**Hand-over note: machine loader, after the customer visit**

The customer mills flat-ended bars in its own shop. Its production group wants a floor-standing pick-and-place loader in front of each milling machine. It needs six a year and will look after them with its own two fitters.

**The work**
- Bars weigh up to 1 kg, are 150 to 180 mm long and up to 45 mm wide. They may be held only by their flat ends.
- The loader takes the finished bar out of the machine and puts a blank in. A full cycle may take 15 s.
- The fixture's middle is 450 mm in front of the loader's frame. The bar's middle lies 1,130 mm above the floor. The bar must rise at least 120 mm to clear the fixture, which is open at the sides.
- The fixture's lead-ins forgive 1 mm.
- The customer will put the blank rest and the outfeed where we ask, at the same height.

**The place**
- The machine's door closes just ahead of the loader. Drawn back, the loader may stand out no more than 150 mm in front of its frame.
- Floor space is 1,400 x 900 mm and height 2,000 mm. The truck that brings it in limits the mass to 160 kg.
- The floor is up to 15 mm out of level. There is dust and some oil mist.
- Air at 5 bar and a 230 V socket are at hand.

**Safety**
- The customer fences the cell. The fence switch, the machine's stop button and ours must stop both machines.
- A stop or a loss of air must not drop a bar or the head, and nothing may jump when the air returns.
- The loader must know that the door is open and the spindle still.

**Our side**
We are a tube and plate fabricator. We cannot grind or cut gears, and welded pieces end up about half a millimetre from where they should be.

## Design

**What the brief comes to**

The head must reach 450 mm beyond the frame, yet leave the door free. Each axis needs only two positions. Allowing about 4 kg for the lift's body, 15 kg for the rods, turning unit and head, and 2 kg for two bars, some 21 kg hangs at full reach. These masses are estimates.

**1. Reaching in without blocking the door**

A fixed rail with a carriage would stand at least 450 mm out all the time, against 150 allowed. So the beam itself slides. It is 1,060 long, stands 125 out when drawn back, and travels 600. The frame's top runs 250 past the rear posts as a cage round the beam's tail.

**2. Swapping bars within 15 s**

- One gripper needs two trips: four traverses of 2 s, eight lifts of 0.8 s and four grips of 0.4 s make 16 s before any turning.
- Two grippers at 180° balance each other. At the same turning speed each swing takes 2.8 s, and the cycle again reaches 16 s.
- Two grippers at 90° need 1.4 s a swing. The cycle is two traverses (4 s), six lifts (4.8 s), two turns (2.8 s) and four grips (1.6 s), together 13.2 s.

I take the last and accept its lopsided weight. One gripper takes the finished bar, the head turns, and the other leaves the blank.

Drawn back, the head turns again, and one lowering serves both outfeed and blank rest. The bars' middles lie 239 from the turning axis, which sets the places. They are measured from the frame's front and from its near side, the one away from the guide beam:

| Middle of | From the front | In from the near side |
|---|---|---|
| Fixture | 450 ahead | 330 - 239 = 91 |
| Outfeed | 148 back | 91 |
| Blank rest | 148 + 239 = 387 back | 330 |

The blank rest lies inside the frame and is fed through the open far side. Rest and outfeed must stay under the bar and leave its ends free, because jaws and spare leads come down beside it.

**3. Air on every axis**

Servo axes would give positions between the ends, which nobody needs. The traverse stops on set screws and absorbers, the turn on absorbers alone, and two fitters can adjust them all; the lift runs to its fixed ends. At 5 bar:

| Axis | Needed | Given |
|---|---|---|
| Traverse, bore 25 | 40 kg x 3 m/s² = 120 N, plus friction | 245 N |
| Lift, bore 32, rod 16 | 17 kg x 9.81 = 167 N, plus friction | 302 N up |
| Turn, two racks of bore 28 | 0.33 kg m² x 3.2 rad/s² = 1.1 N m | 8.3 N m |
| Grip, bore 20, rod 10 | 10 N of weight | 2 x 118 x 0.3 = 71 N of friction |

The inertia of 0.33 kg m² is an estimate, and 0.3 is an assumed friction on rubber. The turn is throttled: its peak of 2.24 rad/s brings 0.83 J to an absorber good for 1.1 J. A 1 s swing would bring 1.6 J.

**4. A beam that stays straight at full reach**

- The sliding beam is S235 tube, 60 x 40 x 3.2. At full stroke the head hangs 537 in front of the first rail block, and the blocks are 205 apart. The head's weight bends it by 206 N x 537² x 742 / (3 x 210,000 x 266,000) = 0.26 mm; the beam's own weight and twist add to that.
- The head's weight alone loads the front block with 206 x 742 / 205 = 746 N. The beam's weight and the tilt from the head's sideways offset come on top, and the block's tilt rating is to be confirmed. The size 20 rail is rated at 17.8 kN.
- The rail is 1,120 long, so 66 mm still stands behind the rear block at full stroke.
- The blocks sit on a fixed guide beam, 100 x 50 x 3.2, held off the far posts by four standoffs. Two jack screws level it, because the frame is not true enough.

**5. Pushing without bending**

The rodless cylinder rides under the sliding beam, and its slider is anchored to the guide beam. Cylinder and rail are never quite parallel. The slider therefore pushes through a block that swivels in a slotted fork: thrust passes, side load does not.

**6. A frame under 160 kg**

The frame is 50 x 50 x 2.3 tube, about 13.2 m at 3.3 kg/m, or 44 kg. A 5 mm wall would add 43 kg and take the whole, about 150 kg as drawn, to 193. The levellers stand 75 outboard of the posts' centres each way, and the foot plates have holes for floor anchors.

**7. Holding bars by their ends**

The pads open to 198 and shut to 138. Their middle lies 24 beyond the jaws: at 20, a bar over 40 wide would touch them, while now a 45 bar keeps 24 - 22.5 = 1.5. The pads are only 28 long, to stay on the fingers; longer fingers would use up nearly 4 of the 7 mm between their tips and the main harness. The fingers are C45 plates, 6 thick, pinned to the jaws, with spare threads for shaped tooling. A 6 mm steel plate carries both grippers. A 12 mm aluminium adapter joins the lift's hole pattern to the turning unit's.

**8. Lines that follow a moving beam**

Twelve tubes and cables rise from the valve panel in one harness to a fixed arm, then run through an energy chain to the beam's deck. The chain's bend moves 300 for 600 of travel. A free bow between two clips serves the lift.

**9. Stopping without dropping**

Two stop buttons, the fence switch and the machine's button lie in both channels of a safety relay. It vents the valve island and stops the machine. Pilot checks then lock every drive, and a soft start refills the island. The controls sit in a welded box with a foam gasket.

**Bought**

Cylinders, turning unit, grippers, rail, chain, valves, electrical units and levellers.

**Making, for six a year**

- Tubes: saw, drill and weld. Tubes that are welded shut have a 4 mm vent or other open holes.
- Plates and covers: laser and press brake. Covers have 6.5 holes for M5 screws, to take up weld scatter.
- Rail, block and lift seats: weld on with 2 to 2.5 mm to spare, then mill. Run-out holes behind the taps are drilled before welding.
- Adapter, fingers and acetal hose clamps: mill.
- Paint after welding, with seats and threads masked.

**Assembly**

1. Weld and paint the frame, set the rivet nuts, fit the feet and level it.
2. Fit the shelf. Stand the guide beam on its jack screws, level it and bolt it.
3. Build rail, blocks and rodless cylinder onto the sliding beam on the bench. Hang it in and screw the blocks from behind.
4. Pin and screw on the lift with its turning unit, then the head.
5. Fit hose stand, chain, valve panel and control box. Lay the lines and close the guards.
6. Set throttles and stops at low speed.

For service, lower the head first and bleed each check by its button. Afterwards drive the head down once before it rises.

**Check against the brief**

| Target | Verdict |
|---|---|
| Bars of 1 kg | Missed as drawn: the grip suffices, but the turning unit's tilt rating does not, see below. The lift has 302 - 167 = 135 N left for friction; its supplier must confirm that its guide bears the off-centre head |
| 150 to 180 long, 45 wide | Met: takes 140 to 190 long, and a 45 bar on the pads' centre leaves 24 - 22.5 = 1.5 beside the jaws |
| Held by flat ends | Met: only the two end pads touch the bar, and the jaws stay 1.5 clear |
| Cycle 15 s | 13.2 s at the set speeds, to be tested. The 1.8 left must cover valve delays and the fixture's clamping, whose time we need from the customer |
| Fixture 450 out | Met: 452, trimmed at the stop |
| Bar at 1,130 | Met as drawn: 1,127, and the feet raise it 3. On the worst floor they have 36 - 15 - 3 = 18 left for a taller turning unit |
| Rise 120 | Met for the bar: 150. The fingers pass only 150 - 36 = 114 above its seated middle, and the sensors under the grippers 150 - 50 = 100, both to be compared with the fixture's top; for the leads see below |
| Placed within 1 mm | To be tested: play in the lift's bushes alone allows 0.31 at the pads |
| Out by 150 when drawn back | Met: beam 125, turning fingertips 128, the corner of a 45 bar 129 |
| 1,400 x 900 x 2,000 | Met: about 1,230 x 797 x 1,753, without the mains plug |
| 160 kg | To be weighed: the drawn pieces add up to about 150, above the program's estimate of 130 |
| Floor 15 out of level | Met: feet go 21 down and 36 up |
| Dust and oil mist | Rail wipers and box gasket fitted; to be tested. The gasket is drawn in EPDM, which swells in oil, and must be changed to NBR foam |
| 5 bar, 230 V | 230 V met: the 24 V loads take about 1.5 of 2.5 A. The forces above are for 5 bar at the drives; the loss in valves and tubes is to be measured |
| Shared stop, door and spindle signals | Provided, to be tested |
| Nothing drops or jumps | Open: the grippers' checks sit on the valve island, so a burst tube would drop a bar. Checks must be added at the grippers. The rest: to be tested |

**Weak spots**

- The laden head tilts the turning unit's bearings with about 11.6 N m. Units of this size take 12. The supplier must confirm this, and hard stops have little in reserve. That is too little for a hanging head: a larger turning unit must be fitted, its tilt rating chosen with the shock of the lift's end stops counted in. It will weigh more and may be taller, so the sums for lift, beam, total mass and the bar's height must be done again.
- After an emergency stop the beam runs on about 50 mm against trapped air, an estimate to be tested.
- Raised and drawn back, the turning fingertips pass the main harness at about 7 mm, and the corner of a 45 bar at about 6. Tie heads there must face away.
- Spare switch leads hang about 157 mm below the bar's middle. Even with the head raised they are 157 - 150 = 7 below the seated bar's middle, so they must be tied up clear of fixture and table.
- The frame's sides are partly open and rely on the customer's fence. A hand at the blank rest is under the head: the customer must still settle with us how blanks pass the fence while the loader runs.

**Still open**

The model that follows does not yet have these:

- Larger turning unit: no release until its rating, fit and weight are settled.
- Pilot checks at the grippers, against a burst tube.
- Box gasket of NBR foam in place of EPDM.
- Spare switch leads tied up clear of fixture and table.
- Shown cycle: at the fixture the head turns while still lowered, and at the outfeed the gripper opens on the way down. The head must rise before that turn and come down after it, and the gripper may open only at the bottom. The 13.2 s already count these lifts and grips. The controller must not copy the cycle as shown.

design.py (build123d, millimetres) builds the pieces and their assembly, and ends with product, the parts list, where each made piece names the folder of its shop programs. Its other words: bodies: what moves as one, the first standing still; joins: how the copies of a body hold; joints: a tree, each at 0 in the pose drawn; stops: copies that meet at the end of a range; loops: pins that close a linkage; couples: gears, screws, belts and cables; cables: drawn only; order: each copy with the way it comes from, and how far; show: about six seconds of the product at work; limp: a chain's hinge; bends: pressed aside as the other moves; in_place: wound, tied or threaded where it sits; yearly: how many are made in a year; spec: the ratings, loads, sizes and flows of such a product; turn: leaves its place by turning; drives: what moves each axis; tools: tool points with their payload; unit: two parts of one bought reducer or screw; tolerances: datums, sizes and fits that matter, by piece. Part 1 of 5:

FILE: design.py
"""Framed pneumatic pick-and-place loader: a sliding beam, a guided lift cylinder, a rotary table and two wide grippers."""

import math
from functools import cache
from itertools import accumulate
from typing import NamedTuple

from build123d import *


X, Y, Z = Vector(1, 0, 0), Vector(0, 1, 0), Vector(0, 0, 1)
UP = (Align.CENTER, Align.CENTER, Align.MIN)

# Metric screws (ISO 4762, ISO 7380, ISO 273) and pipe threads (ISO 228)
G18 = 9.73
PITCH = {3: 0.5, 4: 0.7, 5: 0.8, 6: 1, 8: 1.25, G18: 0.907, 12: 1.75, 14: 1.5, 16: 1.5, 20: 1.5, 40: 1.5}  # fine pitch from M14 up
CLEARANCE = {4: 4.5, 5: 5.5, 6: 6.6, 8: 9}
CAP_HEAD = {4: 7, 5: 8.5, 6: 10, 8: 13}
CAP_KEY = {4: 3, 5: 4, 6: 5, 8: 6}
BUTTON_HEAD = {4: (7.6, 2.2, 2.5), 5: (9.5, 2.75, 3)}
DOWEL, DOWEL_PRESS, DOWEL_SLIP, DOWEL_LENGTH, DOWEL_DEPTH = 6, 5.98, 6.03, 12, 7
CLINCH = {4: (5.4, 7.9, 2), 5: (6.4, 8.7, 2)}  # hole, body, height
CLINCH_POST, CLINCH_POST_H, CLINCH_STUD_H = {4: 7.1, 6: 8.7}, 10, 10
RIVET_HOLE, RIVET_BODY, RIVET_FLANGE, RIVET_HEAD, RIVET_SHANK, RIVET_THREAD, RIVET_NECK = 7, 6.9, 10, 1, 12, 5.5, 5.6  # blind rivet nut M5
WASHER, WASHER_T = {6: (6.4, 12), 8: (8.4, 16)}, 1.6  # ISO 7089
SLEEVE = (6, 10)  # precision tube 10 x 2
SLOT_MOUTH, SLOT_LIP, SLOT_ROOM, SLOT_PLAY = 6, 3, (10, 4.5), 0.2  # T-slot 6 in the cylinders' profiles

# Frame
TUBE, TUBE_WALL = 50, 2.3
LENGTH, WIDTH, BAY = 1100, 600, 800
HEIGHT = 1750
FRONT_RAIL_TOP, FRONT_RAIL_TAPS, SHELF_RAIL_TOP = 950, 370, 1335
BASE_RAIL_TOP = 200
FOOT_T, FOOT_Z, FOOT_SEAT, FOOT_REACH, FOOT_TOE, ANCHOR_OFFSET, ANCHOR_HOLE = 12, 60, 32, 75, 20, 46, 14  # the levellers stand outboard of the posts
POST_Z = FOOT_Z + FOOT_T
POST_LENGTH, CROSS_LENGTH, BASE_LENGTH = HEIGHT - TUBE - POST_Z, WIDTH - 2 * TUBE, BAY - TUBE
HALF, MIDDLE, REAR_X, TOP_Z = TUBE / 2, WIDTH / 2, BAY + TUBE, HEIGHT - TUBE / 2
EAR_X, COVER_X = REAR_X + RIVET_HEAD, LENGTH + RIVET_HEAD  # what is screwed to the frame sits on the heads of rivet nuts
VENT = 4  # lets the air out of a tube that is welded shut
SCREW_LINE, GUARD_SCREW_X, GUARD_SCREW_Z = 35, (70, 800), 1187  # four screws wait for a side screen: the open sides must be guarded on site

# Levelling foot
LEVELLER_M = 12  # thread diameter, M
LEVELLER_PITCH = 1.75  # thread pitch
LEVELLER_STUD = 80  # length of thread above the hexagon
LEVELLER_D = 60  # base diameter
LEVELLER_H = 28  # height from the floor to the hexagon's top
LEVELLER_RIM = 4.4  # height of the base's rim
LEVELLER_AF = 17  # hexagon for the spanner, across flats
LEVELLER_HEX = 7  # height of the hexagon
LEVELLER_BALL = 16  # ball diameter
LEVELLER_PAD = 3  # thickness of the rubber pad under the base
LEVELLER_NUT = (18, 10.8)  # ISO 4032 M12

# Lift cylinder: bore 32, two guide rods
LIFT_X, LIFT_Y, LIFT_Z, LIFT_STROKE = 148, 330, 1446, 150
LIFT_W, LIFT_D, LIFT_H = 146, 60, 222
LIFT_BORE, LIFT_PISTON_H, LIFT_PISTON_Z = 32, 20, 31
PISTON_ROD, GUIDE_ROD, GUIDE_ROD_PITCH = 16, 20, 106
GUIDE_BUSH, GUIDE_BUSH_H, GUIDE_BUSH_Z, GUIDE_ROD_IN = 26, 24, (0, 44), 70
ROD_OUT, ROD_PLATE_T, ROD_SCREW_GRIP = 167, 16, 7
LIFT_HOLES_X, LIFT_HOLES_Z, LIFT_SCREW_GRIP = 66, (23, 150), 50
LIFT_PORT_X, LIFT_PORT_Z = 46, (13, 209)
LIFT_GROOVE_X, LIFT_SWITCH_Z, LIFT_SIDE_SLOT_Y = 14, (30 + LIFT_STROKE, 30), 14
CIRCLIP_T, CIRCLIP_Z, BUMPER_T = 1.2, 2, 2
GROOVE, GROOVE_MOUTH, GROOVE_LIP, GROOVE_DEPTH = 6, 4, 1.5, 4.5  # lipped sensor groove
SWITCH_LENGTH, SWITCH_H, SWITCH_SCREW_X, SWITCH_SCREW = 26, 5, -9, (3, 8)

# Sliding beam, with a size 20 profile rail on its back
TRAVERSE_STROKE = 600
LIFT_PLATE_W, LIFT_PLATE_T, LIFT_PLATE_STOCK, LIFT_PLATE_Z = 96, 10, 12, (1457, 1608)  # milled after welding
BEAM_X, BEAM_Z, BEAM_H, BEAM_D, BEAM_WALL, BEAM_CAP_T = (-125, 935), 1510, 60, 40, 3.2, 3
BEAM_FRONT = LIFT_Y + LIFT_D / 2 + LIFT_PLATE_T
BEAM_Y, BEAM_BACK, BEAM_TOP, BEAM_BOTTOM = BEAM_FRONT + BEAM_D / 2, BEAM_FRONT + BEAM_D, BEAM_Z + BEAM_H / 2, BEAM_Z - BEAM_H / 2
BEAM_LENGTH, BEAM_MID = BEAM_X[1] - BEAM_X[0], sum(BEAM_X) / 2
PAD_T, PAD_STOCK, RAIL_PAD_W, BLOCK_PAD, FORK_PAD = 7.5, 10, 30, (60, 60), (60, 50)  # milled after welding
RUN_OUT = 3  # a hole behind a tapped pad is so much wider than the thread
RAIL_LENGTH = 1120  # fills the rear block however far the stop is set back
RAIL_W, RAIL_H, RAIL_WAIST, RAIL_PITCH, RAIL_END, RAIL_HOLE, RAIL_HEAD, RAIL_SINK = 20, 17.5, 14.6, 60, 20, 6, 9.5, 8.5
BLOCK_H, BLOCK_GAP, BLOCK_W, BLOCK_LENGTH, BLOCK_STEEL, BLOCK_HOLES, BLOCK_THREAD = 30, 4.6, 44, 77.5, 50.5, (36, 32), 6
BLOCK_X = (85, 290)
RAIL_Y = BEAM_BACK + PAD_T

# Fixed guide beam on four standoffs
GUIDE_H, GUIDE_D, GUIDE_Z = 100, 50, 1498
SLEEVE_HOLE, BLOCK_SLEEVE = 10.5, 49  # sleeves bring the heads of the blocks' screws out behind the beam
GUIDE_FRONT = RAIL_Y + BLOCK_H + PAD_T
STANDOFF, STANDOFF_PITCH, STANDOFF_PLATE_T, HANGER_T = 30, 140, 20, 8
HANGER_EAR, JACK_OUT, JACK_END, JACK_SCREW, JACK_NUT = 35, 54, 65, 45, (13, 6.8)  # from the lower standoffs into the bay
STANDOFF_X, STANDOFF_Z = (HALF, BAY + HALF), (GUIDE_Z - STANDOFF_PITCH / 2, GUIDE_Z + STANDOFF_PITCH / 2)
STANDOFF_LENGTH = WIDTH - TUBE - GUIDE_FRONT - STANDOFF_PLATE_T
GUIDE_LENGTH, HANGER_LENGTH = BAY + STANDOFF, STANDOFF_PITCH + STANDOFF

# Rodless traverse cylinder: its barrel rides under the beam, its slider is anchored to the guide beam
BARREL_X, BARREL_Y, BARREL_Z, BARREL_H, BARREL_D, END_CAP, END_CAP_H = (12, 996), 392, 1425, 60, 40, 24, 64
TRAVERSE_BORE, TRAVERSE_BORE_Y, TRAVERSE_PISTON = 25, 17, 150
SLIT, BAND_W, BAND_T, BAND_Y, BAND_IN = 6, 9, 0.4, (0.4, 4.3), 10
YOKE, BAND_LIFT, BAND_RAMP, BAND_PLAY = 76, 4, (42, 60), 0.5
BARREL_GROOVE_Y, END_CAP_HOLES, TIE_SINK, TIE_TAP = 24, (26, 48), 4, 13
BARREL_LENGTH, BARREL_TOP, BARREL_BOTTOM = BARREL_X[1] - BARREL_X[0], BARREL_Z + BARREL_H / 2, BARREL_Z - BARREL_H / 2
ADJUSTER, ADJUSTER_H, STOP_OUT, STOP_Z, STOP_TAIL, ABSORBER_D, ABSORBER_TAIL = 24, 84, 30, 15, 22, 14, 28
STOP_M, CLAW = 8, (ADJUSTER_H - BARREL_H) // 2
SLIDER_LENGTH, SLIDER_T = 210, 16
SLIDER_X = BARREL_X[0] + ADJUSTER + STOP_OUT + SLIDER_LENGTH / 2
STOP_X = (SLIDER_X - SLIDER_LENGTH / 2, SLIDER_X + SLIDER_LENGTH / 2 + TRAVERSE_STROKE)
SPACER_LENGTH = BARREL_X[1] - STOP_X[1] - STOP_OUT - ADJUSTER  # backs the rear adjuster against the end cap
CYLINDER_FOOT_X, CYLINDER_FOOT_Y, CYLINDER_FOOT_W, CYLINDER_FOOT_HOLES = (80, 870), (372, 426), 40, 14
CYLINDER_FOOT_H = BEAM_BOTTOM - BARREL_TOP
RELIEF_LENGTH, RELIEF_DEPTH = 22, 1  # under each foot, where it passes over the slider
FORK_W, FORK_T, FORK_Z, FORK_TIP, FORK_SLOT, FORK_SLOT_R = 60, 5, (1461, 1535), 374, (24, 23), 5
COUPLING_D, COUPLING_H, COUPLING_W, COUPLING_R, COUPLING_PLAY, COUPLING_Y = 10, 14, 15, 2, 0.05, BARREL_Y - SLIDER_T / 2
EDGE_BREAK, CORNER_GAP = 0.5, 0.6

# Rotary table: two racks of bore 28 on a pinion of module 1.5
ADAPTER_L, ADAPTER_W, ADAPTER_T, ADAPTER_HOLES, ADAPTER_DOWELS, ADAPTER_SINK, ADAPTER_R = 150, 72, 12, (54, 36), 40, 8.5, 2
ROTARY_L, ROTARY_D, ROTARY_H, ROTARY_COVER_T, ROTARY_COVER_H = 136, 84, 58, 12, 46
ROTARY_HOLES, ROTARY_DOWELS, ROTARY_SCREW_GRIP, ROTARY_COVER_HOLES = 110, 80, 49, (70, 34)
ROTARY_GROOVE_Z, ROTARY_SWITCH_X = (-16, -32), 40
RACK_BORE, RACK_Y, RACK_Z, RACK_LENGTH, RACK_PISTON, TURN_TEETH, TURN_MODULE = 28, 21, -28, 100, 12, 18, 1.5
TURN_PCD, ROTARY_ABSORBER_M, ROTARY_ABSORBER = TURN_TEETH * TURN_MODULE, 20, 50
BEARING_BORE, BEARING_D, BEARING_W = 20, 42, 8  # 16004
BEARING_SINK, INNER_RING_IN, SHAFT_SHOULDER = 4, 0.3, 25  # the upper bearing is sunk, to leave room for the circlip
SHAFT_GROOVE_D, SHAFT_GROOVE_W, SHAFT_CLIP_B, SHAFT_CLIP_LUG, SHAFT_CLIP_GAP, SHAFT_CLIP_HOLE = 19, 1.3, 2.6, 4, 3.6, 2  # DIN 471 20 x 1.2
TABLE_D, TABLE_T, TABLE_GAP, TABLE_PCD, SPIGOT_D, SPIGOT_H = 63, 13, 2, 50, 20, 4  # screws and pin as ISO 9409-1-50-4-M6
HEAD_ANGLE, TURN_RANGE = -10, 90
ROD_PLATE_Z = LIFT_Z - ROD_OUT - ROD_PLATE_T
ROTARY_Z = ROD_PLATE_Z - ADAPTER_T
TABLE_Z = ROTARY_Z - ROTARY_H - TABLE_GAP - TABLE_T
SHAFT_CLIP_Z = ROTARY_Z - BEARING_SINK - INNER_RING_IN - TABLE_Z  # above the table's face
RACK_RATE = math.radians(TURN_PCD / 2)  # mm a degree
RACK_SHIFT = (HEAD_ANGLE + TURN_RANGE / 2) * RACK_RATE

# Head: two wide grippers at right angles. Each takes a bar or slab of 1 kg by its flat ends: 140 to 190 long, and 45 wide at most to clear the jaws.
HEAD_PLATE_T, HEAD_PLATE_R = 6, 8
HEAD_PLATE_HALF = [(-85, -15), (-34, -180), (34, -180)]  # mirrored about the line between the grippers
GRIPPER_RADIUS, GRIPPER_W, GRIPPER_D, GRIPPER_H, GRIP_STROKE = 153, 100, 58, 90, 30
GRIPPER_HOLES, GRIPPER_DOWELS = (44, 32), 44
GRIP_BORE, GRIP_PISTON, GRIP_ROD, GRIP_ROD_Y, GRIP_ROD_Z = 20, 20, 10, -12, 21
GRIP_RACK, GRIP_RACK_Y, GRIP_RACK_Z = 12, 13, 15
GRIP_TEETH, GRIP_PINION_W, GRIP_COVER, GRIP_PIN, GRIP_NEEDLE, GRIP_BUSH = 22, 10, 26, 6, 10, (15, 12)
GRIP_PORTS, GRIP_GROOVE_Y = ((15, 37), (38, 4)), (-14, 6)
GRIP_CAP = (GRIPPER_W - GRIP_PISTON - GRIP_STROKE) / 2
JAW_X, JAW_T, JAW_Y, JAW_H, JAW_SCREW_GRIP = 81, 20, (-62, 33), 72, 14
FINGER_T, FINGER_Y, FINGER_SCREW_Y, FINGER_HOLES, FINGER_DOWELS, FINGER_TOOL_Y, FINGER_R = 6, (-101, -27), -45, 50, 22, (-72, -92), 2
GRIP_PAD, GRIP_PAD_T, GRIP_PAD_Y = (28, 38), 2, -86

# Hose deck, energy chain and hose stand
DECK_X, DECK_W, DECK_H, DECK_T = (300, 995), 80, 28, 2
DECK_POST, DECK_POST_LENGTH, DECK_POST_HOLES, DECK_POST_X = 40, 50, 20, (380, 630, 880)
DECK_HOLE_XZ, DECK_HOLE = (774, 1562), 6
DECK_TOP = BEAM_TOP + DECK_POST + RIVET_HEAD + DECK_T
CHAIN_PITCH, CHAIN_H, CHAIN_W, CHAIN_FLEX = 30, 25, 78, 55  # a joint bends one way only, so the chain carries itself past the deck's end
CHAIN_CHEEK, CHAIN_PIN, CHAIN_PLAY, CHAIN_BAR, CHAIN_INSIDE, CHAIN_CLAMP_X = 2, 8, 0.2, (7, 3), 12, -25  # the cross bars clear the deck's screws
LOOP_X, LYING_LINKS, UPPER_LINKS = 860, 17, 11  # the upper run is drawn long enough for the whole traverse
REAR_LANES, FRONT_LANES = (7, 13, 19, 25, 31), (-7, -12, -16, -20, -24, -28, -32)
CLAMP_T, CLAMP_W, CLAMP_H, CLAMP_WEB, CLAMP_HOLES, CLAMP_SQUEEZE = 20, 73, 11, 8, 10, 0.3
ARM_STRIP, ARM_FINGER = 26, 30  # the chain rolls past the strip
DECK_CLAMP_X, STAND_CLAMP_X = [LOOP_X - links * CHAIN_PITCH + CHAIN_CLAMP_X for links in (LYING_LINKS, UPPER_LINKS)]
STAND_X, STAND_Y, STAND_Z, STAND_T = (697, 785), (315, 362), (1373, 1528), 5
STAND_SLOT, STAND_SLOT_Z, STAND_TAP_XZ = (20, 68), 1432, (719, 1388)
STAND_HOLES_X, STAND_HOLES_Y, SPACER_D = 58, (17, 39), 14
ARM_X, ARM_TOP, ARM_FLANGE, ARM_SCREW_X, ARM_SCREW_Z = (672, 725), 1657, 26, (731, 761), 1511
FLANGE_SCREW_X, FLANGE_SCREW_Z = (580, 600, 630, 660), 1640
LOOP_SLANT = math.degrees(math.asin(((ARM_TOP - DECK_TOP) / CHAIN_PITCH - 1) / 2))
LOOP_BENDS = [LOOP_SLANT, 90 - LOOP_SLANT, 90 - LOOP_SLANT, LOOP_SLANT, *[0] * (UPPER_LINKS - 1)]  # at the first pin of each link that rolls
ARM_LUG_X, ARM_LUG_Z = 776, (1476, 1526)
ZONE_BRACKET_X, ZONE_BRACKET_Z, ZONE_BRACKET_T, ZONE_BRACKET_LIP = (608, 717), (1398, 1461), 4, 24
ZONE_SENSOR, ZONE_SENSOR_H, ZONE_SENSOR_X, ZONE_SENSOR_HOLES = 40, 36, 655, 30

# Shelf
SHELF_X, SHELF_W, SHELF_H, SHELF_T, SHELF_PLATE_T, SHELF_PLATE_IN = 452, 496, 23, 3, 2, 6
SHELF_LENGTH, SHELF_TOP = COVER_X - SHELF_X, SHELF_RAIL_TOP + SHELF_H
SHELF_FACE = SHELF_TOP + SHELF_PLATE_T
STAND_SPACER_H = STAND_Z[0] - SHELF_FACE
STRIP_T, SHELF_HANGER, SHELF_SCREWS, SHELF_SCREW_Z, SHELF_PLATE_SCREW_IN = 3, (480, 56), 430, 1317, 20
LUG, LUG_Y, LUG_Z = (26, 45), 283, 1305
REST_T, REST_Y, REST_H, REST_LENGTH, REST_FOOT, REST_X = 3, 70, 54, 105, 36, (617, 760)
REST_HOLES_X, REST_HOLES_Y = (30, 90), 24
REST_EAR, REST_EAR_HOLE = [(16, 10), (16, 32), (32, 57), (32, 92), (8, 92), (8, 54)], (20, 78, 8)
REST_CORNER_R, REST_WING = 9, 36

# Guards round the rear overhang
ANGLE, ANGLE_T, GUARD_X, GUARD_Z, GUARD_HOLES = 30, 3, (860, COVER_X), (1330, 1695), 200
TAB, TAB_HOLE, TAB_X = (30, 58), 12, (885, 836)
MESH_T, MESH_PITCH, MESH_OPENING, MESH_BORDER = 1.5, (36, 18), (27, 13), 24
SIDE_MESH, REAR_MESH, COVER_Z = (228, 352), (596, 405), 1335
FAR_PANEL_X, FAR_PANEL_T = 805, 2
FAR_PANEL_RETURN, FAR_PANEL_SCREW_X, FAR_PANEL_SCREW_Z = 32, (885, 1050), (1370, 1620)
MESH_SCREW_PITCH, WIDE_HOLE = 200, 6.5  # wide holes take up the scatter of the welded frame

# Valve panel; its units stand on the rear face, each at (y, z) with its holes' pitches
PANEL_X, PANEL_W, PANEL_EAR, PANEL_Z, PANEL_T = 760, 480, 40, (565, 1275), 2.5
PANEL_SCREW_PITCH = 300
WINDOW, WINDOW_Y, WINDOW_Z, WINDOW_R = 122, 458, 1161, 6
MANIFOLD_YZ, MANIFOLD_HOLES = (203, 1129), (84, 218)
TERMINAL_YZ, TERMINAL_HOLES = (203, 928), (79, 121)
AIR_UNIT_YZ, AIR_UNIT_HOLES = (340, 720), (65, 109)
DUMP_YZ, DUMP_HOLES = (333, 1010), 58
PRESSURE_YZ, PRESSURE_HOLES = (418, 875), 36
DUCT_YZ, DUCT_HOLES = (106, 726), 263
SADDLE_HOLES_YZ = [(488, 1059), (444, 1059), (476, 1038)]
SADDLE_Y, SADDLE_Z, SADDLE_TIE_XY = (428, 498), (1028, 1075), (821, 440)  # carries the harness behind the window
MANIFOLD, VALVE, VALVE_COIL, VALVE_PITCH, VALVE_PORTS, MANIFOLD_INLET_Y = (100, 234, 27), (60, 26, 30), 26, 32, 14, -98
VALVE_TUBES = (4, 4, 4, 6, 6)  # gripper B, gripper A, turn, lift, traverse
CHECK_PLATE_H = 20  # pilot checks lock every drive when its valve is centred or the supply is dumped
TERMINAL, TERMINAL_BLOCK, DUMP, PRESSURE, DUCT = (92, 134, 7), (60, 104, 28), (72, 64, 27), (48, 44, 27), (40, 290, 40)
AIR_BRACKET, AIR_BODY, AIR_AXIS = (82, 126, 3.5), 50, 34

# Control box
BOX_W, BOX_H, BOX_D, BOX_Z, BOX_T = 560, 350, 153, 385, 1.5
LID_LIP, LID_PLAY, LID_GAP, GASKET_W, GASKET_T = 22, 5, 2, 10, 3  # the lid seats on the box's corners, and the walls' edges sink into its gasket
LID_X = EAR_X + BOX_D + LID_GAP + BOX_T
BOX_CORNER, BOX_CORNER_T, BOX_SCREW_PITCH = 20, 8, 280
CARRIER_LENGTH, CARRIER_W, CARRIER_H, CARRIER_FLANGE, CARRIER_T = 460, 44, 20, 18, 2
DIN_W, DIN_H, DIN_T, DIN_BASE, DIN_LENGTH, DIN_SCREW_X = 35, 7.5, 1, 27, 400, (-190, -42, 190)  # EN 60715 TH 35
# Width, height, depth and terminals in a row
BREAKER, EARTH_BLOCK, SUPPLY = (36, 82, 66, 2), (18, 60, 48, 3), (40, 90, 100, 6)
LINK_BLOCK, RELAY, CONTROLLER = (26, 60, 48, 5), (90, 100, 104, 18), (130, 90, 75, 18)
DIN_UNIT_X, EARTH_X, LID_EARTH_YZ, BOND_XY, BOND_Z = (164, 136, 105, 70, 10, -114), 215, (470, 500), (890, 520), 140
SHOULDER, TERMINAL_IN, WIRE_ROW = 0.7, 8, 72
BOND_STUD, BOND_FLANGE = 16, (6.5, 1)  # ISO 13918 PT M5
GLAND_M, GLAND_HOLE, GLAND_H, GLAND_X, GLAND_Y = 16, 16.2, 23, 925, (55, 490, 545)
SOCKET_Y, SOCKET_FLANGE, SOCKET_TAIL = (320, 260, 200), (20, 4), 15  # IEC 61076-2-101 M12: guard, stop link and signals
BUTTON_M, BUTTON_BEZEL, BUTTON_FACE = 22, (29.5, 11), 22.5  # IEC 60947-5-1

# A stop button on the near front post, and the operator's station on the far one, in sight of the head
STATION, STATION_H, STATION_BASE_H, STATION_WALL, STATION_HOLES, STATION_Z = 68, 53, 27, 2.5, (54, 40), 715
OPERATOR, OPERATOR_HOLES, OPERATOR_X, OPERATOR_BUTTONS = 140, (126, 40), 130, (45, 0, -45)  # stop, reset, start
STATION_PLATE, STATION_PLATE_T, OPERATOR_PLATE_X, OPERATOR_PLATE_HOLES = 70, 6, (4, 202), (20, 50)

# Tubes and cables
AIR_LARGE, AIR_SMALL, TRUNK, LEAD, CORE, STRAP, CORD = 6, 4, 6, 3, 2, 4.5, 8
HARNESS, HARNESS_XY, TIE_W, TIE_T, TIE_LOCK = 22.4, (441, 303), 3.6, 1.2, (5, 6)
DROP_Z, DROP_POST = 1576, 47  # two clips on posts hold the bow of lines to the carriage
HEAD_HARNESS, HEAD_STRAND = TRUNK + 2 * AIR_SMALL, (TRUNK + AIR_SMALL) / 2
HEAD_LANE, HEAD_TIES, TIE_HOLE, TIE_HOLE_IN = (2, 10), (60, 105), 8, 12  # up and out from the head plate's edge, and along it
TIE_WEB = TIE_HOLE_IN - TIE_HOLE / 2 + 0.5
GRIP_LEAD_RUN = (52, 13, 62, 110)
CLIP, CLIP_BASE, CLIP_PITCH = (20, 15), 1.5, 106
BARREL_CLIP_X, BARREL_CLIP_Y, LIFT_CLIP_Z, POST_CLIP_Z = (260, 490, 720), 403, 1498, (800, 1220)
RAIL_CLIP_X, FRONT_CLIP_Z = (400, 680), 400
PLUG_D, PLUG_XY = 36, (1040, 700)

# Rubber-lined P-clip
P_CLIP_W, P_CLIP_T, P_CLIP_BEND, P_CLIP_HOLE, P_CLIP_HX, P_CLIP_END, P_CLIP_LEGS = 12, 0.8, 1.5, 5.3, 14, 20, 1.8
P_CLIP_LINER, P_CLIP_WIDE, P_CLIP_RUN, P_CLIP_ARC = 1.5, 14.4, 6.5, 292
P_CLIP_AXIS = HEAD_HARNESS / 2 + P_CLIP_LINER + P_CLIP_T

# Throttles: thread, thread length, hexagon, body, height of the branch, reach of the branch, height, tube
LARGE_THROTTLE, SMALL_THROTTLE = (G18, 6, 13, 13, 11, 22, 24, AIR_LARGE), (5, 4, 8, 9, 8, 16, 19, AIR_SMALL)
PILOT_PORT, LIFT_CHECK_H, TEE_ARM = (15, 0, 21), 34, 15  # the lift's lower throttle has a pilot check
SENSOR_BOX, SENSOR_BOX_HOLES, SENSOR_PORT_PITCH, SENSOR_PLUG_H = (100, 30, 19), 88, (18, 14), 10
HEAD_BOX_XY, SENSOR_PAD_T = 85, 6


class Bore(NamedTuple):
    """A hole from a point on a face: "plain", "drill", "tap" or "ream"."""
    at: Vector
    along: Vector
    d: float
    depth: float
    kind: str = "plain"


class Fixing(NamedTuple):
    """Screws or pins of one size: where they cross the joint's face, and the way that they go in."""
    points: list
    way: Vector
    d: float

    def into(self, depth, kind="tap", d=None):
        return [Bore(Vector(p), self.way, d or self.d, depth, kind) for p in self.points]

    def through(self, thick, kind="plain", d=None):
        return [Bore(Vector(p) - self.way * thick, self.way, d or CLEARANCE[self.d], thick, kind) for p in self.points]

    def sunk(self, thick, grip):
        return self.through(thick) + [h._replace(depth=thick - grip) for h in self.through(thick, d=CAP_HEAD[self.d] + 1)]

    def clinched(self, thick):
        return self.into(thick, "drill", CLINCH[self.d][0])

    def riveted(self):
        return self.shifted(RIVET_HEAD).into(TUBE_WALL, "plain", RIVET_HOLE)

    def nuts(self, thick):
        return [at * Rot(X=180) for at in self.seats(-thick)]

    def seats(self, grip):
        return [Plane(Vector(p) - self.way * grip, z_dir=-self.way).location for p in self.points]

    def shifted(self, amount):
        return self._replace(points=[Vector(p) + self.way * amount for p in self.points])

    def only(self, *picked):
        return self._replace(points=[self.points[k] for k in picked])

    def placed(self, place):
        return Fixing([spot(place, p) for p in self.points], spot(place, self.way) - place.position, self.d)

    def on(self, place):
        """The same pattern in the coordinates of the piece at that place."""
        return self.placed(place.inverse())


def spot(place, *point):
    return (place * Pos(Vector(*point))).position


def axis_of(place, way):
    return spot(place, way) - place.position


def pair(pitch, middle=0):
    return middle - pitch / 2, middle + pitch / 2


def grid(pitches, z=0):
    return [(x, y, z) for x in pair(pitches[0]) for y in pair(pitches[1])]


def facing(origin, z_dir, x_dir):
    return Plane(origin, x_dir=x_dir, z_dir=z_dir).location


def on_panel(yz):
    return facing((PANEL_X + CLINCH_POST_H, *yz), X, Y)


# Where the pieces stand
POST_XY = [(HALF, HALF), (BAY + HALF, HALF), (BAY + HALF, WIDTH - HALF), (HALF, WIDTH - HALF)]
NEAR_FRONT_AT, NEAR_REAR_AT, FAR_REAR_AT, FAR_FRONT_AT = [Pos(x, y, POST_Z) for x, y in POST_XY]
FEET_AT = [Pos(x, y, FOOT_Z) * Rot(Z=90 * k) for k, (x, y) in enumerate(POST_XY)]
LEVELLERS_AT = [at * Pos(-FOOT_REACH, -FOOT_REACH, LEVELLER_H - FOOT_Z) for at in FEET_AT]
NEAR_RAIL_AT, FAR_RAIL_AT = Pos(LENGTH / 2, HALF, TOP_Z), Pos(LENGTH / 2, WIDTH - HALF, TOP_Z) * Rot(Z=180)
FRONT_TOP_AT, REAR_TOP_AT = Pos(HALF, MIDDLE, TOP_Z) * Rot(Z=-90), Pos(LENGTH - HALF, MIDDLE, TOP_Z) * Rot(Z=90)
FRONT_RAIL_AT, CROSS_RAILS_AT = Pos(HALF, MIDDLE, FRONT_RAIL_TOP - HALF), [Pos(x, MIDDLE, BASE_RAIL_TOP - HALF) for x in (HALF, BAY + HALF)]
SHELF_RAIL_AT = Pos(BAY + HALF, MIDDLE, SHELF_RAIL_TOP - HALF)
GUIDE_AT = Pos(REAR_X / 2, GUIDE_FRONT + GUIDE_D / 2, GUIDE_Z)
HANGERS_AT = [facing((x, GUIDE_FRONT - HANGER_T / 2, GUIDE_Z), -Y * side, X * side) * Pos(0, 0, -HANGER_T / 2) for x, side in zip(STANDOFF_X, (1, -1))]
JACK_BLOCKS_AT = [facing((x, GUIDE_FRONT + STANDOFF_PLATE_T / 2, STANDOFF_Z[0]), Z, X * side) for x, side in zip(STANDOFF_X, (1, -1))]
BLOCKS_AT = [facing((x, RAIL_Y, BEAM_Z), Y, X) for x in BLOCK_X]
BLOCK_PADS_AT = [facing((x, GUIDE_FRONT, BEAM_Z), -Y, X) for x in BLOCK_X]
FORK_PAD_AT, FORK_AT = facing((SLIDER_X, GUIDE_FRONT, BEAM_Z), -Y, X), Pos(SLIDER_X, GUIDE_FRONT - PAD_T, FORK_Z[0])
BEAM_AT = Pos(BEAM_MID, BEAM_Y, BEAM_Z)
RAIL_PAD_AT, RAIL_AT = [facing((BEAM_X[0] + RAIL_LENGTH / 2, y, BEAM_Z), Y, X) for y in (BEAM_BACK, RAIL_Y)]
LIFT_PLATE_AT = facing((LIFT_X, BEAM_FRONT, sum(LIFT_PLATE_Z) / 2), -Y, X)
CYLINDER_FEET_AT = [Pos(x, CYLINDER_FOOT_Y[0], BARREL_TOP + CYLINDER_FOOT_H / 2) for x in CYLINDER_FOOT_X]
BARREL_AT, SLIDER_AT = Pos(sum(BARREL_X) / 2, BARREL_Y, BARREL_Z), Pos(SLIDER_X, BARREL_Y, BARREL_Z)
END_CAPS_AT = [BARREL_AT * Pos(x, 0, 0) for x in pair(BARREL_LENGTH + END_CAP)]
ADJUSTERS_AT = [Pos(x + side * (STOP_OUT + ADJUSTER / 2), BARREL_Y, BARREL_Z) for x, side in zip(STOP_X, (-1, 1))]
SPACER_AT = Pos(BARREL_X[1] - ADJUSTER / 2, BARREL_Y, BARREL_Z)
STOP_BOLTS_AT, ABSORBERS_AT = [[facing((x, BARREL_Y - ADJUSTER / 2, BARREL_Z + z), way, Z) for x, way in zip(STOP_X, (-X, X))] for z in (STOP_Z, -STOP_Z)]
LIFT_AT, ROD_PLATE_AT, ROTARY_AT = [Pos(LIFT_X, LIFT_Y, z) for z in (LIFT_Z, ROD_PLATE_Z, ROTARY_Z)]
LIFT_PISTON_AT = LIFT_AT * Pos(0, 0, LIFT_PISTON_Z)
RACKS_AT = [ROTARY_AT * Rot(Z=turn) * Pos(-RACK_SHIFT, RACK_Y, RACK_Z) for turn in (0, 180)]
BEARINGS_AT = [ROTARY_AT * Pos(0, 0, z) for z in (-BEARING_SINK - BEARING_W, -ROTARY_H)]
PORT_COVER_AT, STOP_COVER_AT = [ROTARY_AT * Rot(Z=turn) * Pos(-(ROTARY_L + ROTARY_COVER_T) / 2, 0, 0) for turn in (0, 180)]
HEAD_AT = Pos(LIFT_X, LIFT_Y, TABLE_Z) * Rot(Z=HEAD_ANGLE)
HEAD_EDGE_AT = HEAD_AT * facing(HEAD_PLATE_HALF[0], Vector(HEAD_PLATE_HALF[1]) - Vector(HEAD_PLATE_HALF[0]), Z)
HEAD_PLATE_AT = HEAD_AT * Pos(0, 0, -HEAD_PLATE_T)
GRIPPERS_AT = [HEAD_PLATE_AT * Rot(Z=turn) * Pos(0, -GRIPPER_RADIUS, -GRIPPER_H / 2) for turn in (0, 90)]
SIDES_AT = [at * Rot(Y=turn) for at in GRIPPERS_AT for turn in (0, 180)]  # a gripper's second jaw is its first, turned over
JAWS_AT = [at * Pos(-JAW_X, 0, 0) for at in SIDES_AT]
FINGERS_AT = [at * facing((-JAW_T, sum(FINGER_Y) / 2, 0), -X, -Y) for at in JAWS_AT]
GRIP_PINIONS_AT = [at * facing((0, GRIP_RACK_Y - GRIP_PINION_W / 2, 0), Y, Z) for at in GRIPPERS_AT]
SENSOR_BOXES_AT = [Pos(LIFT_X, BEAM_Y, BEAM_TOP + SENSOR_PAD_T), HEAD_AT * Pos(HEAD_BOX_XY, -HEAD_BOX_XY) * Rot(Z=225)]
DECK_AT, DECK_POSTS_AT = Pos(sum(DECK_X) / 2, BEAM_Y, DECK_TOP), [Pos(x, BEAM_Y, BEAM_TOP + DECK_POST / 2) for x in DECK_POST_X]
CHAIN_ENDS_AT = [Pos(x - CHAIN_CLAMP_X, BEAM_Y, z) for x, z in ((DECK_CLAMP_X, DECK_TOP), (STAND_CLAMP_X, ARM_TOP))]
CLAMPS_AT = [at * Pos(CHAIN_CLAMP_X, 0, CHAIN_CHEEK) for at in CHAIN_ENDS_AT]
LINKS_AT = list(accumulate([0] * (LYING_LINKS - 1) + LOOP_BENDS, lambda at, bend: at * Pos(CHAIN_PITCH, 0, 0) * Rot(Y=-bend), initial=CHAIN_ENDS_AT[0] * Pos(0, 0, CHAIN_H / 2)))
STAND_AT, ARM_AT = Pos(sum(STAND_X) / 2, STAND_Y[0], STAND_Z[0]), Pos(ARM_X[0], STAND_Y[0] + STAND_T, ARM_TOP)
ZONE_BRACKET_AT = Pos(ZONE_BRACKET_X[0], STAND_Y[0] + STAND_T, sum(ZONE_BRACKET_Z) / 2)
ZONE_SENSOR_AT = facing((ZONE_SENSOR_X, STAND_Y[0] + STAND_T + ZONE_BRACKET_T, sum(ZONE_BRACKET_Z) / 2), Y, X)
SHELF_AT, SHELF_PLATE_AT = [facing((SHELF_X + SHELF_LENGTH / 2, MIDDLE, SHELF_TOP), way, X) for way in (-Z, Z)]
SHELF_HANGER_AT = facing((BAY - RIVET_HEAD - STRIP_T, MIDDLE, SHELF_TOP - SHELF_T - SHELF_HANGER[1] / 2), X, Y)
RESTS_AT = [Pos(x, REST_Y, SHELF_FACE) for x in REST_X]
GUARD_MID = Vector(sum(GUARD_X) / 2, -RIVET_HEAD, sum(GUARD_Z) / 2)
GUARD_W, GUARD_H = GUARD_X[1] - GUARD_X[0], GUARD_Z[1] - GUARD_Z[0]
GUARD_BARS_AT = [Pos(GUARD_MID) * Rot(Y=turn) * Pos(0, 0, -GUARD_H / 2) for turn in (0, 180)]
GUARD_UPRIGHTS_AT = [Pos(GUARD_MID) * Rot(Y=turn) * Pos(0, 0, -GUARD_W / 2) for turn in (90, -90)]
REAR_MESH_AT = facing((COVER_X, MIDDLE, COVER_Z + REAR_MESH[1] / 2), X, Y)
FAR_PANEL_AT = Pos(COVER_X, WIDTH + RIVET_HEAD + FAR_PANEL_T, COVER_Z)
STATION_AT, OPERATOR_AT = facing((HALF, -STATION_PLATE_T, STATION_Z), -Y, X), facing((OPERATOR_X, WIDTH + RIVET_HEAD + STATION_PLATE_T, GUIDE_Z), Y, -X)
STATION_PLATE_AT, OPERATOR_PLATE_AT = STATION_AT * Pos(0, 0, -STATION_PLATE_T), facing((sum(OPERATOR_PLATE_X) / 2, WIDTH + RIVET_HEAD, GUIDE_Z), Y, -X)
PANEL_AT, SADDLE_AT = Pos(PANEL_X, MIDDLE, sum(PANEL_Z) / 2), Pos(PANEL_X + CLINCH_POST_H, sum(SADDLE_Y) / 2, SADDLE_Z[1])
MANIFOLD_AT, TERMINAL_AT, AIR_UNIT_AT, DUMP_AT, PRESSURE_AT, DUCT_AT = map(on_panel, (MANIFOLD_YZ, TERMINAL_YZ, AIR_UNIT_YZ, DUMP_YZ, PRESSURE_YZ, DUCT_YZ))
VALVE_Y = [(k - (len(VALVE_TUBES) - 1) / 2) * VALVE_PITCH for k in range(len(VALVE_TUBES))]
VALVES_AT = [MANIFOLD_AT * Pos(0, y, MANIFOLD[2] + CHECK_PLATE_H) for y in VALVE_Y]
BOX_AT, LID_AT = facing((EAR_X, MIDDLE, BOX_Z), X, Y), facing((LID_X, MIDDLE, BOX_Z), -X, Y)
CARRIER_AT = BOX_AT * Pos(0, 0, BOX_T + CARRIER_H)
BREAKER_AT, EARTH_BLOCK_AT, SUPPLY_AT, LINK_BLOCK_AT, RELAY_AT, CONTROLLER_AT = [CARRIER_AT * Pos(x, 0, DIN_H) for x in DIN_UNIT_X]
EARTH_POINTS_AT = [  # studs on the rail carrier, in the lid, under the box and on the frame; their seats are masked from the paint
    CARRIER_AT * Pos(EARTH_X, 0, 0), facing((LID_X - BOX_T, *LID_EARTH_YZ), -X, -Y), facing((*BOND_XY, BOX_Z - BOX_H / 2), -Z, -X), facing((REAR_X + BOND_FLANGE[1], WIDTH - HALF, BOND_Z), X, Y),
]
BUTTONS_AT = [OPERATOR_AT * Pos(x, 0, STATION_H) for x in OPERATOR_BUTTONS]
CLIPS_AT = [  # rod plate, lift body, traverse barrel, far rear post, guide beam, near front post, near base rail
    *[ROD_PLATE_AT * facing((x, -LIFT_D / 2, ROD_PLATE_T / 2), -Y, X) for x in pair(CLIP_PITCH)], facing((LIFT_X, LIFT_Y - LIFT_D / 2, LIFT_CLIP_Z), -Y, X),
    *[facing((x, BARREL_CLIP_Y, BARREL_BOTTOM), -Z, Y) for x in BARREL_CLIP_X], *[facing((BAY + HALF, WIDTH, z), Y, X) for z in POST_CLIP_Z],
    *[facing((x, GUIDE_FRONT + GUIDE_D, GUIDE_Z), Y, Z) for x in RAIL_CLIP_X], facing((HALF, 0, FRONT_CLIP_Z), -Y, X), *[facing((x, 0, BASE_RAIL_TOP - HALF), -Y, Z) for x in RAIL_CLIP_X],
]
PLUG_AT = facing((*PLUG_XY, PLUG_D / 2), X, Y)
SWITCHES_AT = [  # traverse, lift, turn, gripper A, gripper B; the lead leaves along +x
    *[facing((SLIDER_X + run, BARREL_Y + BARREL_GROOVE_Y, BARREL_BOTTOM), -Z, X) for run in (0, TRAVERSE_STROKE)],
    *[LIFT_AT * facing((x, -LIFT_D / 2, z), -Y, Z) for x, z in zip(pair(2 * LIFT_GROOVE_X), LIFT_SWITCH_Z)],
    *[ROTARY_AT * facing((x, -ROTARY_D / 2, z), -Y, X) for x, z in zip(pair(2 * ROTARY_SWITCH_X), ROTARY_GROOVE_Z)],
    *[at * facing((x, y, -GRIPPER_H / 2), -Z, -X) for at in GRIPPERS_AT for x, y in zip(pair(GRIP_STROKE), GRIP_GROOVE_Y)],
]

# Screw, pin and port patterns, in the product's coordinates
GUARD_FIX = Fixing([*[(x, -RIVET_HEAD, HEIGHT - SCREW_LINE) for x in GUARD_SCREW_X], *[(x, -RIVET_HEAD, GUARD_SCREW_Z) for x in (SCREW_LINE, REAR_X - SCREW_LINE)]], Y, 5)
STANDOFF_SEATS = [Vector(x, GUIDE_FRONT + STANDOFF_PLATE_T, z) for x in STANDOFF_X for z in STANDOFF_Z]
HANGER_FIX = Fixing([(x, GUIDE_FRONT, STANDOFF_Z[1]) for x in STANDOFF_X], Y, 8)
EAR_FIX = Fixing([(spot(at, HANGER_EAR, 0, 0).X, GUIDE_FRONT, STANDOFF_Z[0]) for at in JACK_BLOCKS_AT], -Y, 8)  # from behind, where the cylinder never covers them
JACK_FIX = Fixing([spot(at, JACK_OUT, 0, -STANDOFF / 2) for at in JACK_BLOCKS_AT], Z, 8)  # the guide beam stands on these, and is levelled by them
BLOCK_FIX = Fixing([spot(at, p) for at in BLOCKS_AT for p in grid(BLOCK_HOLES, BLOCK_H)], -Y, 5)
FORK_FIX = Fixing(grid(BLOCK_HOLES, PAD_T), -Z, 6).placed(FORK_PAD_AT)
RAIL_FIX = Fixing([(x, RAIL_Y, BEAM_Z) for x in range(BEAM_X[0] + RAIL_END, BEAM_X[0] + RAIL_LENGTH, RAIL_PITCH)], -Y, 5)
BARREL_FIX = Fixing([(x, BARREL_Y + BARREL_GROOVE_Y, BARREL_TOP) for foot in CYLINDER_FOOT_X for x in pair(CYLINDER_FOOT_HOLES, foot)], -Z, 5)
END_CAP_FIXES = [Fixing([(x, BARREL_Y + BARREL_D / 2 + y, BARREL_Z + z) for y, z, _ in grid(END_CAP_HOLES)], way, 4) for x, way in zip(BARREL_X, (X, -X))]
PORT_PLUG_FIXES = [Fixing([(x, BARREL_Y + TRAVERSE_BORE_Y, BARREL_Z)], way, 5).shifted(-END_CAP) for x, way in zip(BARREL_X, (X, -X))]
ADJUSTER_FIXES = [Fixing([spot(at, 0, ADJUSTER / 4, z) for at in (*ADJUSTERS_AT, SPACER_AT)], way, 5) for z, way in zip(pair(ADJUSTER_H), (Z, -Z))]
COVER_FIXES = [Fixing([(x, y, z - ROTARY_COVER_H / 2) for y, z, _ in grid(ROTARY_COVER_HOLES)], way, 4).placed(ROTARY_AT) for x, way in zip(pair(ROTARY_L), (X, -X))]
COUPLING_FIX = Fixing([(SLIDER_X, COUPLING_Y, BARREL_TOP)], -Z, 6)
LIFT_FIX = Fixing([(x, LIFT_D / 2, z) for x in pair(LIFT_HOLES_X) for z in LIFT_HOLES_Z], Y, 8).placed(LIFT_AT)
LIFT_PINS = Fixing([(x, LIFT_Y + LIFT_D / 2, BEAM_Z + BEAM_H) for x in pair(LIFT_HOLES_X, LIFT_X)], Y, DOWEL)
ROD_FIX = Fixing([(x, 0, ROD_PLATE_T) for x in (0, *pair(GUIDE_ROD_PITCH))], Z, 8).placed(ROD_PLATE_AT)
DROP_FIX = Fixing([(LIFT_X + x / 2, LIFT_Y - LIFT_SIDE_SLOT_Y, z) for x, z in ((LIFT_W, DROP_Z), (ADAPTER_L, ROTARY_Z + ADAPTER_T / 2))], -X, 5)
DROP_CLIPS_AT = [facing(p, X, way) * Pos(-P_CLIP_HX, 0, 0) for p, way in zip(DROP_FIX.shifted(-DROP_POST).points, (-Z, Z))]
ADAPTER_FIX = Fixing(grid(ADAPTER_HOLES), Z, 8).placed(ROD_PLATE_AT)
ADAPTER_PINS = Fixing([(0, y, 0) for y in pair(ADAPTER_DOWELS)], Z, DOWEL).placed(ROD_PLATE_AT)
ROTARY_FIX = Fixing([(x, 0, 0) for x in pair(ROTARY_HOLES)], Z, 8).placed(ROTARY_AT)
ROTARY_PINS = Fixing([(x, 0, 0) for x in pair(ROTARY_DOWELS)], Z, DOWEL).placed(ROTARY_AT)
TABLE_FIX = Fixing([at.position for at in PolarLocations(TABLE_PCD / 2, 4, 45)], Z, 6).placed(HEAD_AT)
TABLE_PIN = Fixing([(TABLE_PCD / 2, 0, 0)], Z, DOWEL).placed(HEAD_AT)
GRIPPER_FIX = Fixing([spot(at, p) for at in GRIPPERS_AT for p in grid(GRIPPER_HOLES, GRIPPER_H / 2)], -Z, 6)
GRIPPER_PINS = Fixing([spot(at, x, 0, GRIPPER_H / 2) for at in GRIPPERS_AT for x in pair(GRIPPER_DOWELS)], -Z, DOWEL)
JAW_FIXES = [Fixing([(0, GRIP_ROD_Y, -GRIP_ROD_Z), (0, GRIP_RACK_Y, GRIP_RACK_Z)], X, 6).placed(at) for at in JAWS_AT]
FINGER_FIXES = [Fixing([(-JAW_T, FINGER_SCREW_Y, z) for z in pair(FINGER_HOLES)], X, 6).placed(at) for at in JAWS_AT]
FINGER_PINS = [Fixing([(-JAW_T, FINGER_SCREW_Y, z) for z in pair(FINGER_DOWELS)], X, DOWEL).placed(at) for at in JAWS_AT]
SENSOR_BOX_FIX = Fixing([spot(at, x, 0, 0) for at in SENSOR_BOXES_AT for x in pair(SENSOR_BOX_HOLES)], -Z, 4)
DECK_FIX = Fixing([(x, BEAM_Y, DECK_TOP - DECK_T) for middle in DECK_POST_X for x in pair(DECK_POST_HOLES, middle)], -Z, 5)
CLAMP_FIX = Fixing([spot(at, x, 0, 0) for at in CLAMPS_AT for x in pair(CLAMP_HOLES)], -Z, 4)
STAND_FIX = Fixing([(x, y, 0) for x in pair(STAND_HOLES_X) for y in STAND_HOLES_Y], -Z, 5).placed(STAND_AT)
ARM_FIX = Fixing([(x, STAND_Y[0] + STAND_T, ARM_SCREW_Z) for x in ARM_SCREW_X], Y, 5)
FLANGE_FIX = Fixing([(x, STAND_Y[0] + STAND_T, FLANGE_SCREW_Z) for x in FLANGE_SCREW_X], Y, 4)
ZONE_BRACKET_FIX = Fixing([((STAND_X[0] + ZONE_BRACKET_X[1]) / 2, STAND_Y[0] + STAND_T, z) for z in pair(ZONE_SENSOR_HOLES, sum(ZONE_BRACKET_Z) / 2)], -Y, 4)
ZONE_SENSOR_FIX = Fixing(grid((ZONE_SENSOR_HOLES, ZONE_SENSOR_HOLES)), -Z, 4).only(0, 3).placed(ZONE_SENSOR_AT)
SHELF_FIX = Fixing([(BAY - RIVET_HEAD, y, SHELF_SCREW_Z) for y in pair(SHELF_SCREWS, MIDDLE)], X, 5)
SHELF_PLATE_FIX = Fixing(grid((SHELF_LENGTH - 2 * SHELF_PLATE_SCREW_IN, SHELF_W - 2 * SHELF_PLATE_SCREW_IN)), -Z, 4).placed(SHELF_PLATE_AT)
REST_FIX = Fixing([spot(at, x, REST_HOLES_Y, 0) for at in RESTS_AT for x in REST_HOLES_X], -Z, 5)
TAB_FIX = Fixing([(TAB_X[0], -RIVET_HEAD, HEIGHT - SCREW_LINE), (TAB_X[1], -RIVET_HEAD, GUARD_Z[0] + ANGLE / 2)], Y, 5)
TABS_AT = [facing(p, -Y, way) for p, way in zip(TAB_FIX.points, (-Z, X))]
MESH_FIX = Fixing([*[(COVER_X, MIDDLE + k * MESH_SCREW_PITCH, z) for z in (TOP_Z, COVER_Z + 9) for k in (-1, 0, 1)],
                   *[(COVER_X, y, z) for y in pair(WIDTH - ANGLE, MIDDLE) for z in pair(GUARD_HOLES, GUARD_MID.Z)]], -X, 5)
MESH_TOP_FIX, MESH_SHELF_FIX, MESH_NEAR_FIX, MESH_FAR_FIX = MESH_FIX.only(0, 1, 2), MESH_FIX.only(3, 4, 5), MESH_FIX.only(6, 7), MESH_FIX.only(8, 9)
FAR_PANEL_FIX = Fixing([*[(x, WIDTH + RIVET_HEAD, TOP_Z) for x in FAR_PANEL_SCREW_X], *[(BAY + HALF, WIDTH + RIVET_HEAD, z) for z in FAR_PANEL_SCREW_Z]], -Y, 5)
STATION_FIX, OPERATOR_FIX = [Fixing(grid(holes), -Z, 4).only(0, 3).placed(at) for holes, at in ((STATION_HOLES, STATION_AT), (OPERATOR_HOLES, OPERATOR_AT))]
OPERATOR_PLATE_FIX = Fixing([(HALF + x, WIDTH + RIVET_HEAD, GUIDE_Z + z) for x, z, _ in grid(OPERATOR_PLATE_HOLES)], -Y, 5)
PANEL_FIX = Fixing([(EAR_X, y, sum(PANEL_Z) / 2 + k * PANEL_SCREW_PITCH) for y in (SCREW_LINE, WIDTH - SCREW_LINE) for k in (-1, 0, 1)], -X, 5)
MANIFOLD_FIX = Fixing(grid(MANIFOLD_HOLES), -Z, 4).placed(MANIFOLD_AT)
TERMINAL_FIX = Fixing(grid(TERMINAL_HOLES), -Z, 4).placed(TERMINAL_AT)
AIR_UNIT_FIX = Fixing(grid(AIR_UNIT_HOLES), -Z, 6).placed(AIR_UNIT_AT)
DUMP_FIX = Fixing([(x, 0, 0) for x in pair(DUMP_HOLES)], -Z, 4).placed(DUMP_AT)
PRESSURE_FIX = Fixing([(x, 0, 0) for x in pair(PRESSURE_HOLES)], -Z, 4).placed(PRESSURE_AT)
DUCT_FIX = Fixing([(0, y, 0) for y in pair(DUCT_HOLES)], -Z, 4).placed(DUCT_AT)

SADDLE_FIX = Fixing([on_panel(yz).position for yz in SADDLE_HOLES_YZ], -X, 4)
PANEL_POST_FIXES = (MANIFOLD_FIX, TERMINAL_FIX, DUMP_FIX, PRESSURE_FIX, DUCT_FIX, SADDLE_FIX)
BOX_FIX = Fixing([(EAR_X, y, z) for y in (SCREW_LINE, WIDTH - SCREW_LINE) for z in pair(BOX_SCREW_PITCH, BOX_Z)], -X, 5)
LID_FIX = Fixing(grid([side - 2 * BOX_T - BOX_CORNER for side in (BOX_W, BOX_H)], BOX_D + LID_GAP), -Z, 4).placed(BOX_AT)
DIN_FIX = Fixing([(x, 0, 0) for x in DIN_SCREW_X], -Z, 4).placed(CARRIER_AT)
CARRIER_STUD, LID_STUD, BOX_STUD, FRAME_STUD = [Fixing([(0, 0, 0)], -Z, 5).placed(at) for at in EARTH_POINTS_AT]
FRAME_NUTS = {  # each tube's rivet nuts
    "Near front post": [GUARD_FIX.only(2)],
    "Far front post": [OPERATOR_PLATE_FIX],
    "Near rear post": [GUARD_FIX.only(3), TAB_FIX.only(1), PANEL_FIX.only(0, 1, 2), BOX_FIX.only(0, 1)],
    "Far rear post": [FAR_PANEL_FIX.only(2, 3), PANEL_FIX.only(3, 4, 5), BOX_FIX.only(2, 3)],
    "Near top rail": [GUARD_FIX.only(0, 1), TAB_FIX.only(0)],
    "Far top rail": [FAR_PANEL_FIX.only(0, 1)],
    "Rear top rail": [MESH_TOP_FIX],
    "Shelf rail": [SHELF_FIX],
}
FRAME_NUT_SEATS = [(host, at) for host, fixes in FRAME_NUTS.items() for fix in fixes for at in fix.seats(-RIVET_HEAD)]
GLANDS_AT = [*[Pos(GLAND_X, y, BOX_Z + BOX_H / 2) for y in GLAND_Y], facing((GLAND_X, GLAND_Y[0], BOX_Z - BOX_H / 2), -Z, X)]  # valve panel, operator's station, mains, stop button
SOCKETS_AT = [Pos(GLAND_X, y, BOX_Z + BOX_H / 2) for y in SOCKET_Y]
LARGE_THROTTLES_AT = [  # traverse out and back, lift up and down; the tube leaves along +x
    *[at * facing((0, TRAVERSE_BORE_Y, -END_CAP_H / 2), -Z, X) for at in END_CAPS_AT],
    *[LIFT_AT * facing((LIFT_PORT_X, -LIFT_D / 2, z), -Y, X) for z in LIFT_PORT_Z],
]
COLLARS_AT = [at * facing((LARGE_THROTTLE[5], 0, LARGE_THROTTLE[4]), X, Y) for at in LARGE_THROTTLES_AT[2:]]
SMALL_THROTTLES_AT = [  # turn, gripper A, gripper B
    *[PORT_COVER_AT * facing((0, y, -ROTARY_COVER_H), -Z, way) for y, way in zip(pair(2 * RACK_Y), (Y - X * 0.4, Y))],
    *[at * facing((x, -GRIPPER_D / 2, z), -Y, -X) for at in GRIPPERS_AT for x, z in GRIP_PORTS],
]


# Features that many pieces share

def drill(*patterns):
    holes = [hole for pattern in patterns for hole in pattern]
    for d, depth in sorted({(h.d, h.depth) for h in holes}):
        with Locations([Plane(h.at, z_dir=h.along) for h in holes if (h.d, h.depth) == (d, depth)]):
            Cylinder(d / 2, depth, align=UP, mode=Mode.SUBTRACT)


def rod(at, along, d, length, mode=Mode.ADD):
    with Locations(Plane(at, z_dir=along)):
        Cylinder(d / 2, length, align=UP, mode=mode)


def block(xs, ys, zs, mode=Mode.ADD):
    with Locations((min(xs), min(ys), min(zs))):
        Box(*(abs(b - a) for a, b in (xs, ys, zs)), align=Align.MIN, mode=mode)


def hexagon(across_flats, z, height):
    with BuildPart() as nut:
        with BuildSketch(Plane.XY.offset(z)):
            RegularPolygon(across_flats / 2, 6, major_radius=False)
        extrude(amount=height)
    return nut.part


def turned(*profile):
    """A solid of revolution about z, from (diameter, z) corners."""
    with BuildPart() as part:
        with BuildSketch(Plane.XZ):
            with BuildLine():
                Polyline([(d / 2, z) for d, z in profile], close=True)
            make_face()
        revolve(axis=Axis.Z)
    return part.part


def ring(bore, outside, height, edge=0):
    with BuildPart() as part:
        Cylinder(outside / 2, height, align=UP)
        if edge:
            chamfer(part.edges().filter_by(GeomType.CIRCLE), edge)
        Hole(bore / 2)
    return part.part


def tube(plane, size, wall, span, holes=()):
    """A length of cold-formed hollow section; its corner radius is twice the wall."""
    with BuildPart() as part:
        with BuildSketch(plane.offset(span[0])):
            RectangleRounded(*size, 2 * wall)
            RectangleRounded(size[0] - 2 * wall, size[1] - 2 * wall, wall, mode=Mode.SUBTRACT)
        extrude(amount=span[1] - span[0])
        drill(holes)
    return part.part


def plate(size, thick, corner=0, holes=()):
    with BuildPart() as part:
        with BuildSketch():
            RectangleRounded(*size, corner) if corner else Rectangle(*size)
        extrude(amount=thick)
        drill(holes)
    return part.part


def folded(plane, corners, thick, span, radius=None):
    """Sheet folded square through the corners of one face; the metal lies to their left. The inside radius is one thickness unless given."""
    radius, corners = radius or thick, [Vector(c) for c in corners]
    lefts = [Z.cross((b - a).normalized()) * thick for a, b in zip(corners, corners[1:])]
    others = [c + a + b for c, a, b in zip(corners, [Vector(), *lefts], [*lefts, Vector()])]
    with BuildPart() as part:
        with BuildSketch(plane.offset(span[0])) as section:
            Polygon(*corners, *others[::-1], align=None)
            for corner, other, a, b in zip(corners[1:], others[1:], lefts, lefts[1:]):
                outside, inside = (corner, other) if a.cross(b).Z > 0 else (other, corner)
                fillet(section.vertices().sort_by_distance(inside)[0], radius)
                fillet(section.vertices().sort_by_distance(outside)[0], radius + thick)
        extrude(amount=span[1] - span[0], dir=plane.z_dir)
    return part.part


def tray(length, width, depth, thick, holes=()):
    """A pan with four sides folded up; at the corners the ends lap over the sides."""
    with BuildPart() as part:
        for plane, across, along in ((Plane.XZ, length, width), (Plane.YZ, width, length)):
            add(folded(plane, [(-across / 2, depth), (-across / 2, 0), (across / 2, 0), (across / 2, depth)], thick, pair(along - 4 * thick)))
        for x, y in zip(pair(length - thick), pair(width - thick)):
            block(pair(thick, x), pair(width - thick), (2 * thick, depth))
            block(pair(length - 2 * (thick + CORNER_GAP)), pair(thick, y), (2 * thick, depth))
        drill(holes)
    return part.part


def shouldered_pad(size, held, holes):
    """A milled pad; the shoulder along its -y side locates what it carries."""
    with BuildPart() as pad:
        add(plate(size, PAD_T, holes=holes))
        block(pair(size[0]), (-size[1] / 2, -held / 2), (PAD_T, PAD_STOCK))
    return pad.part


def t_slot(mouth=SLOT_MOUTH, lip=SLOT_LIP, room=SLOT_ROOM):
    with BuildSketch() as slot:
        Rectangle(mouth, lip, align=(Align.CENTER, Align.MIN))
        with Locations((0, lip)):
            Rectangle(*room, align=(Align.CENTER, Align.MIN))
    return slot.sketch
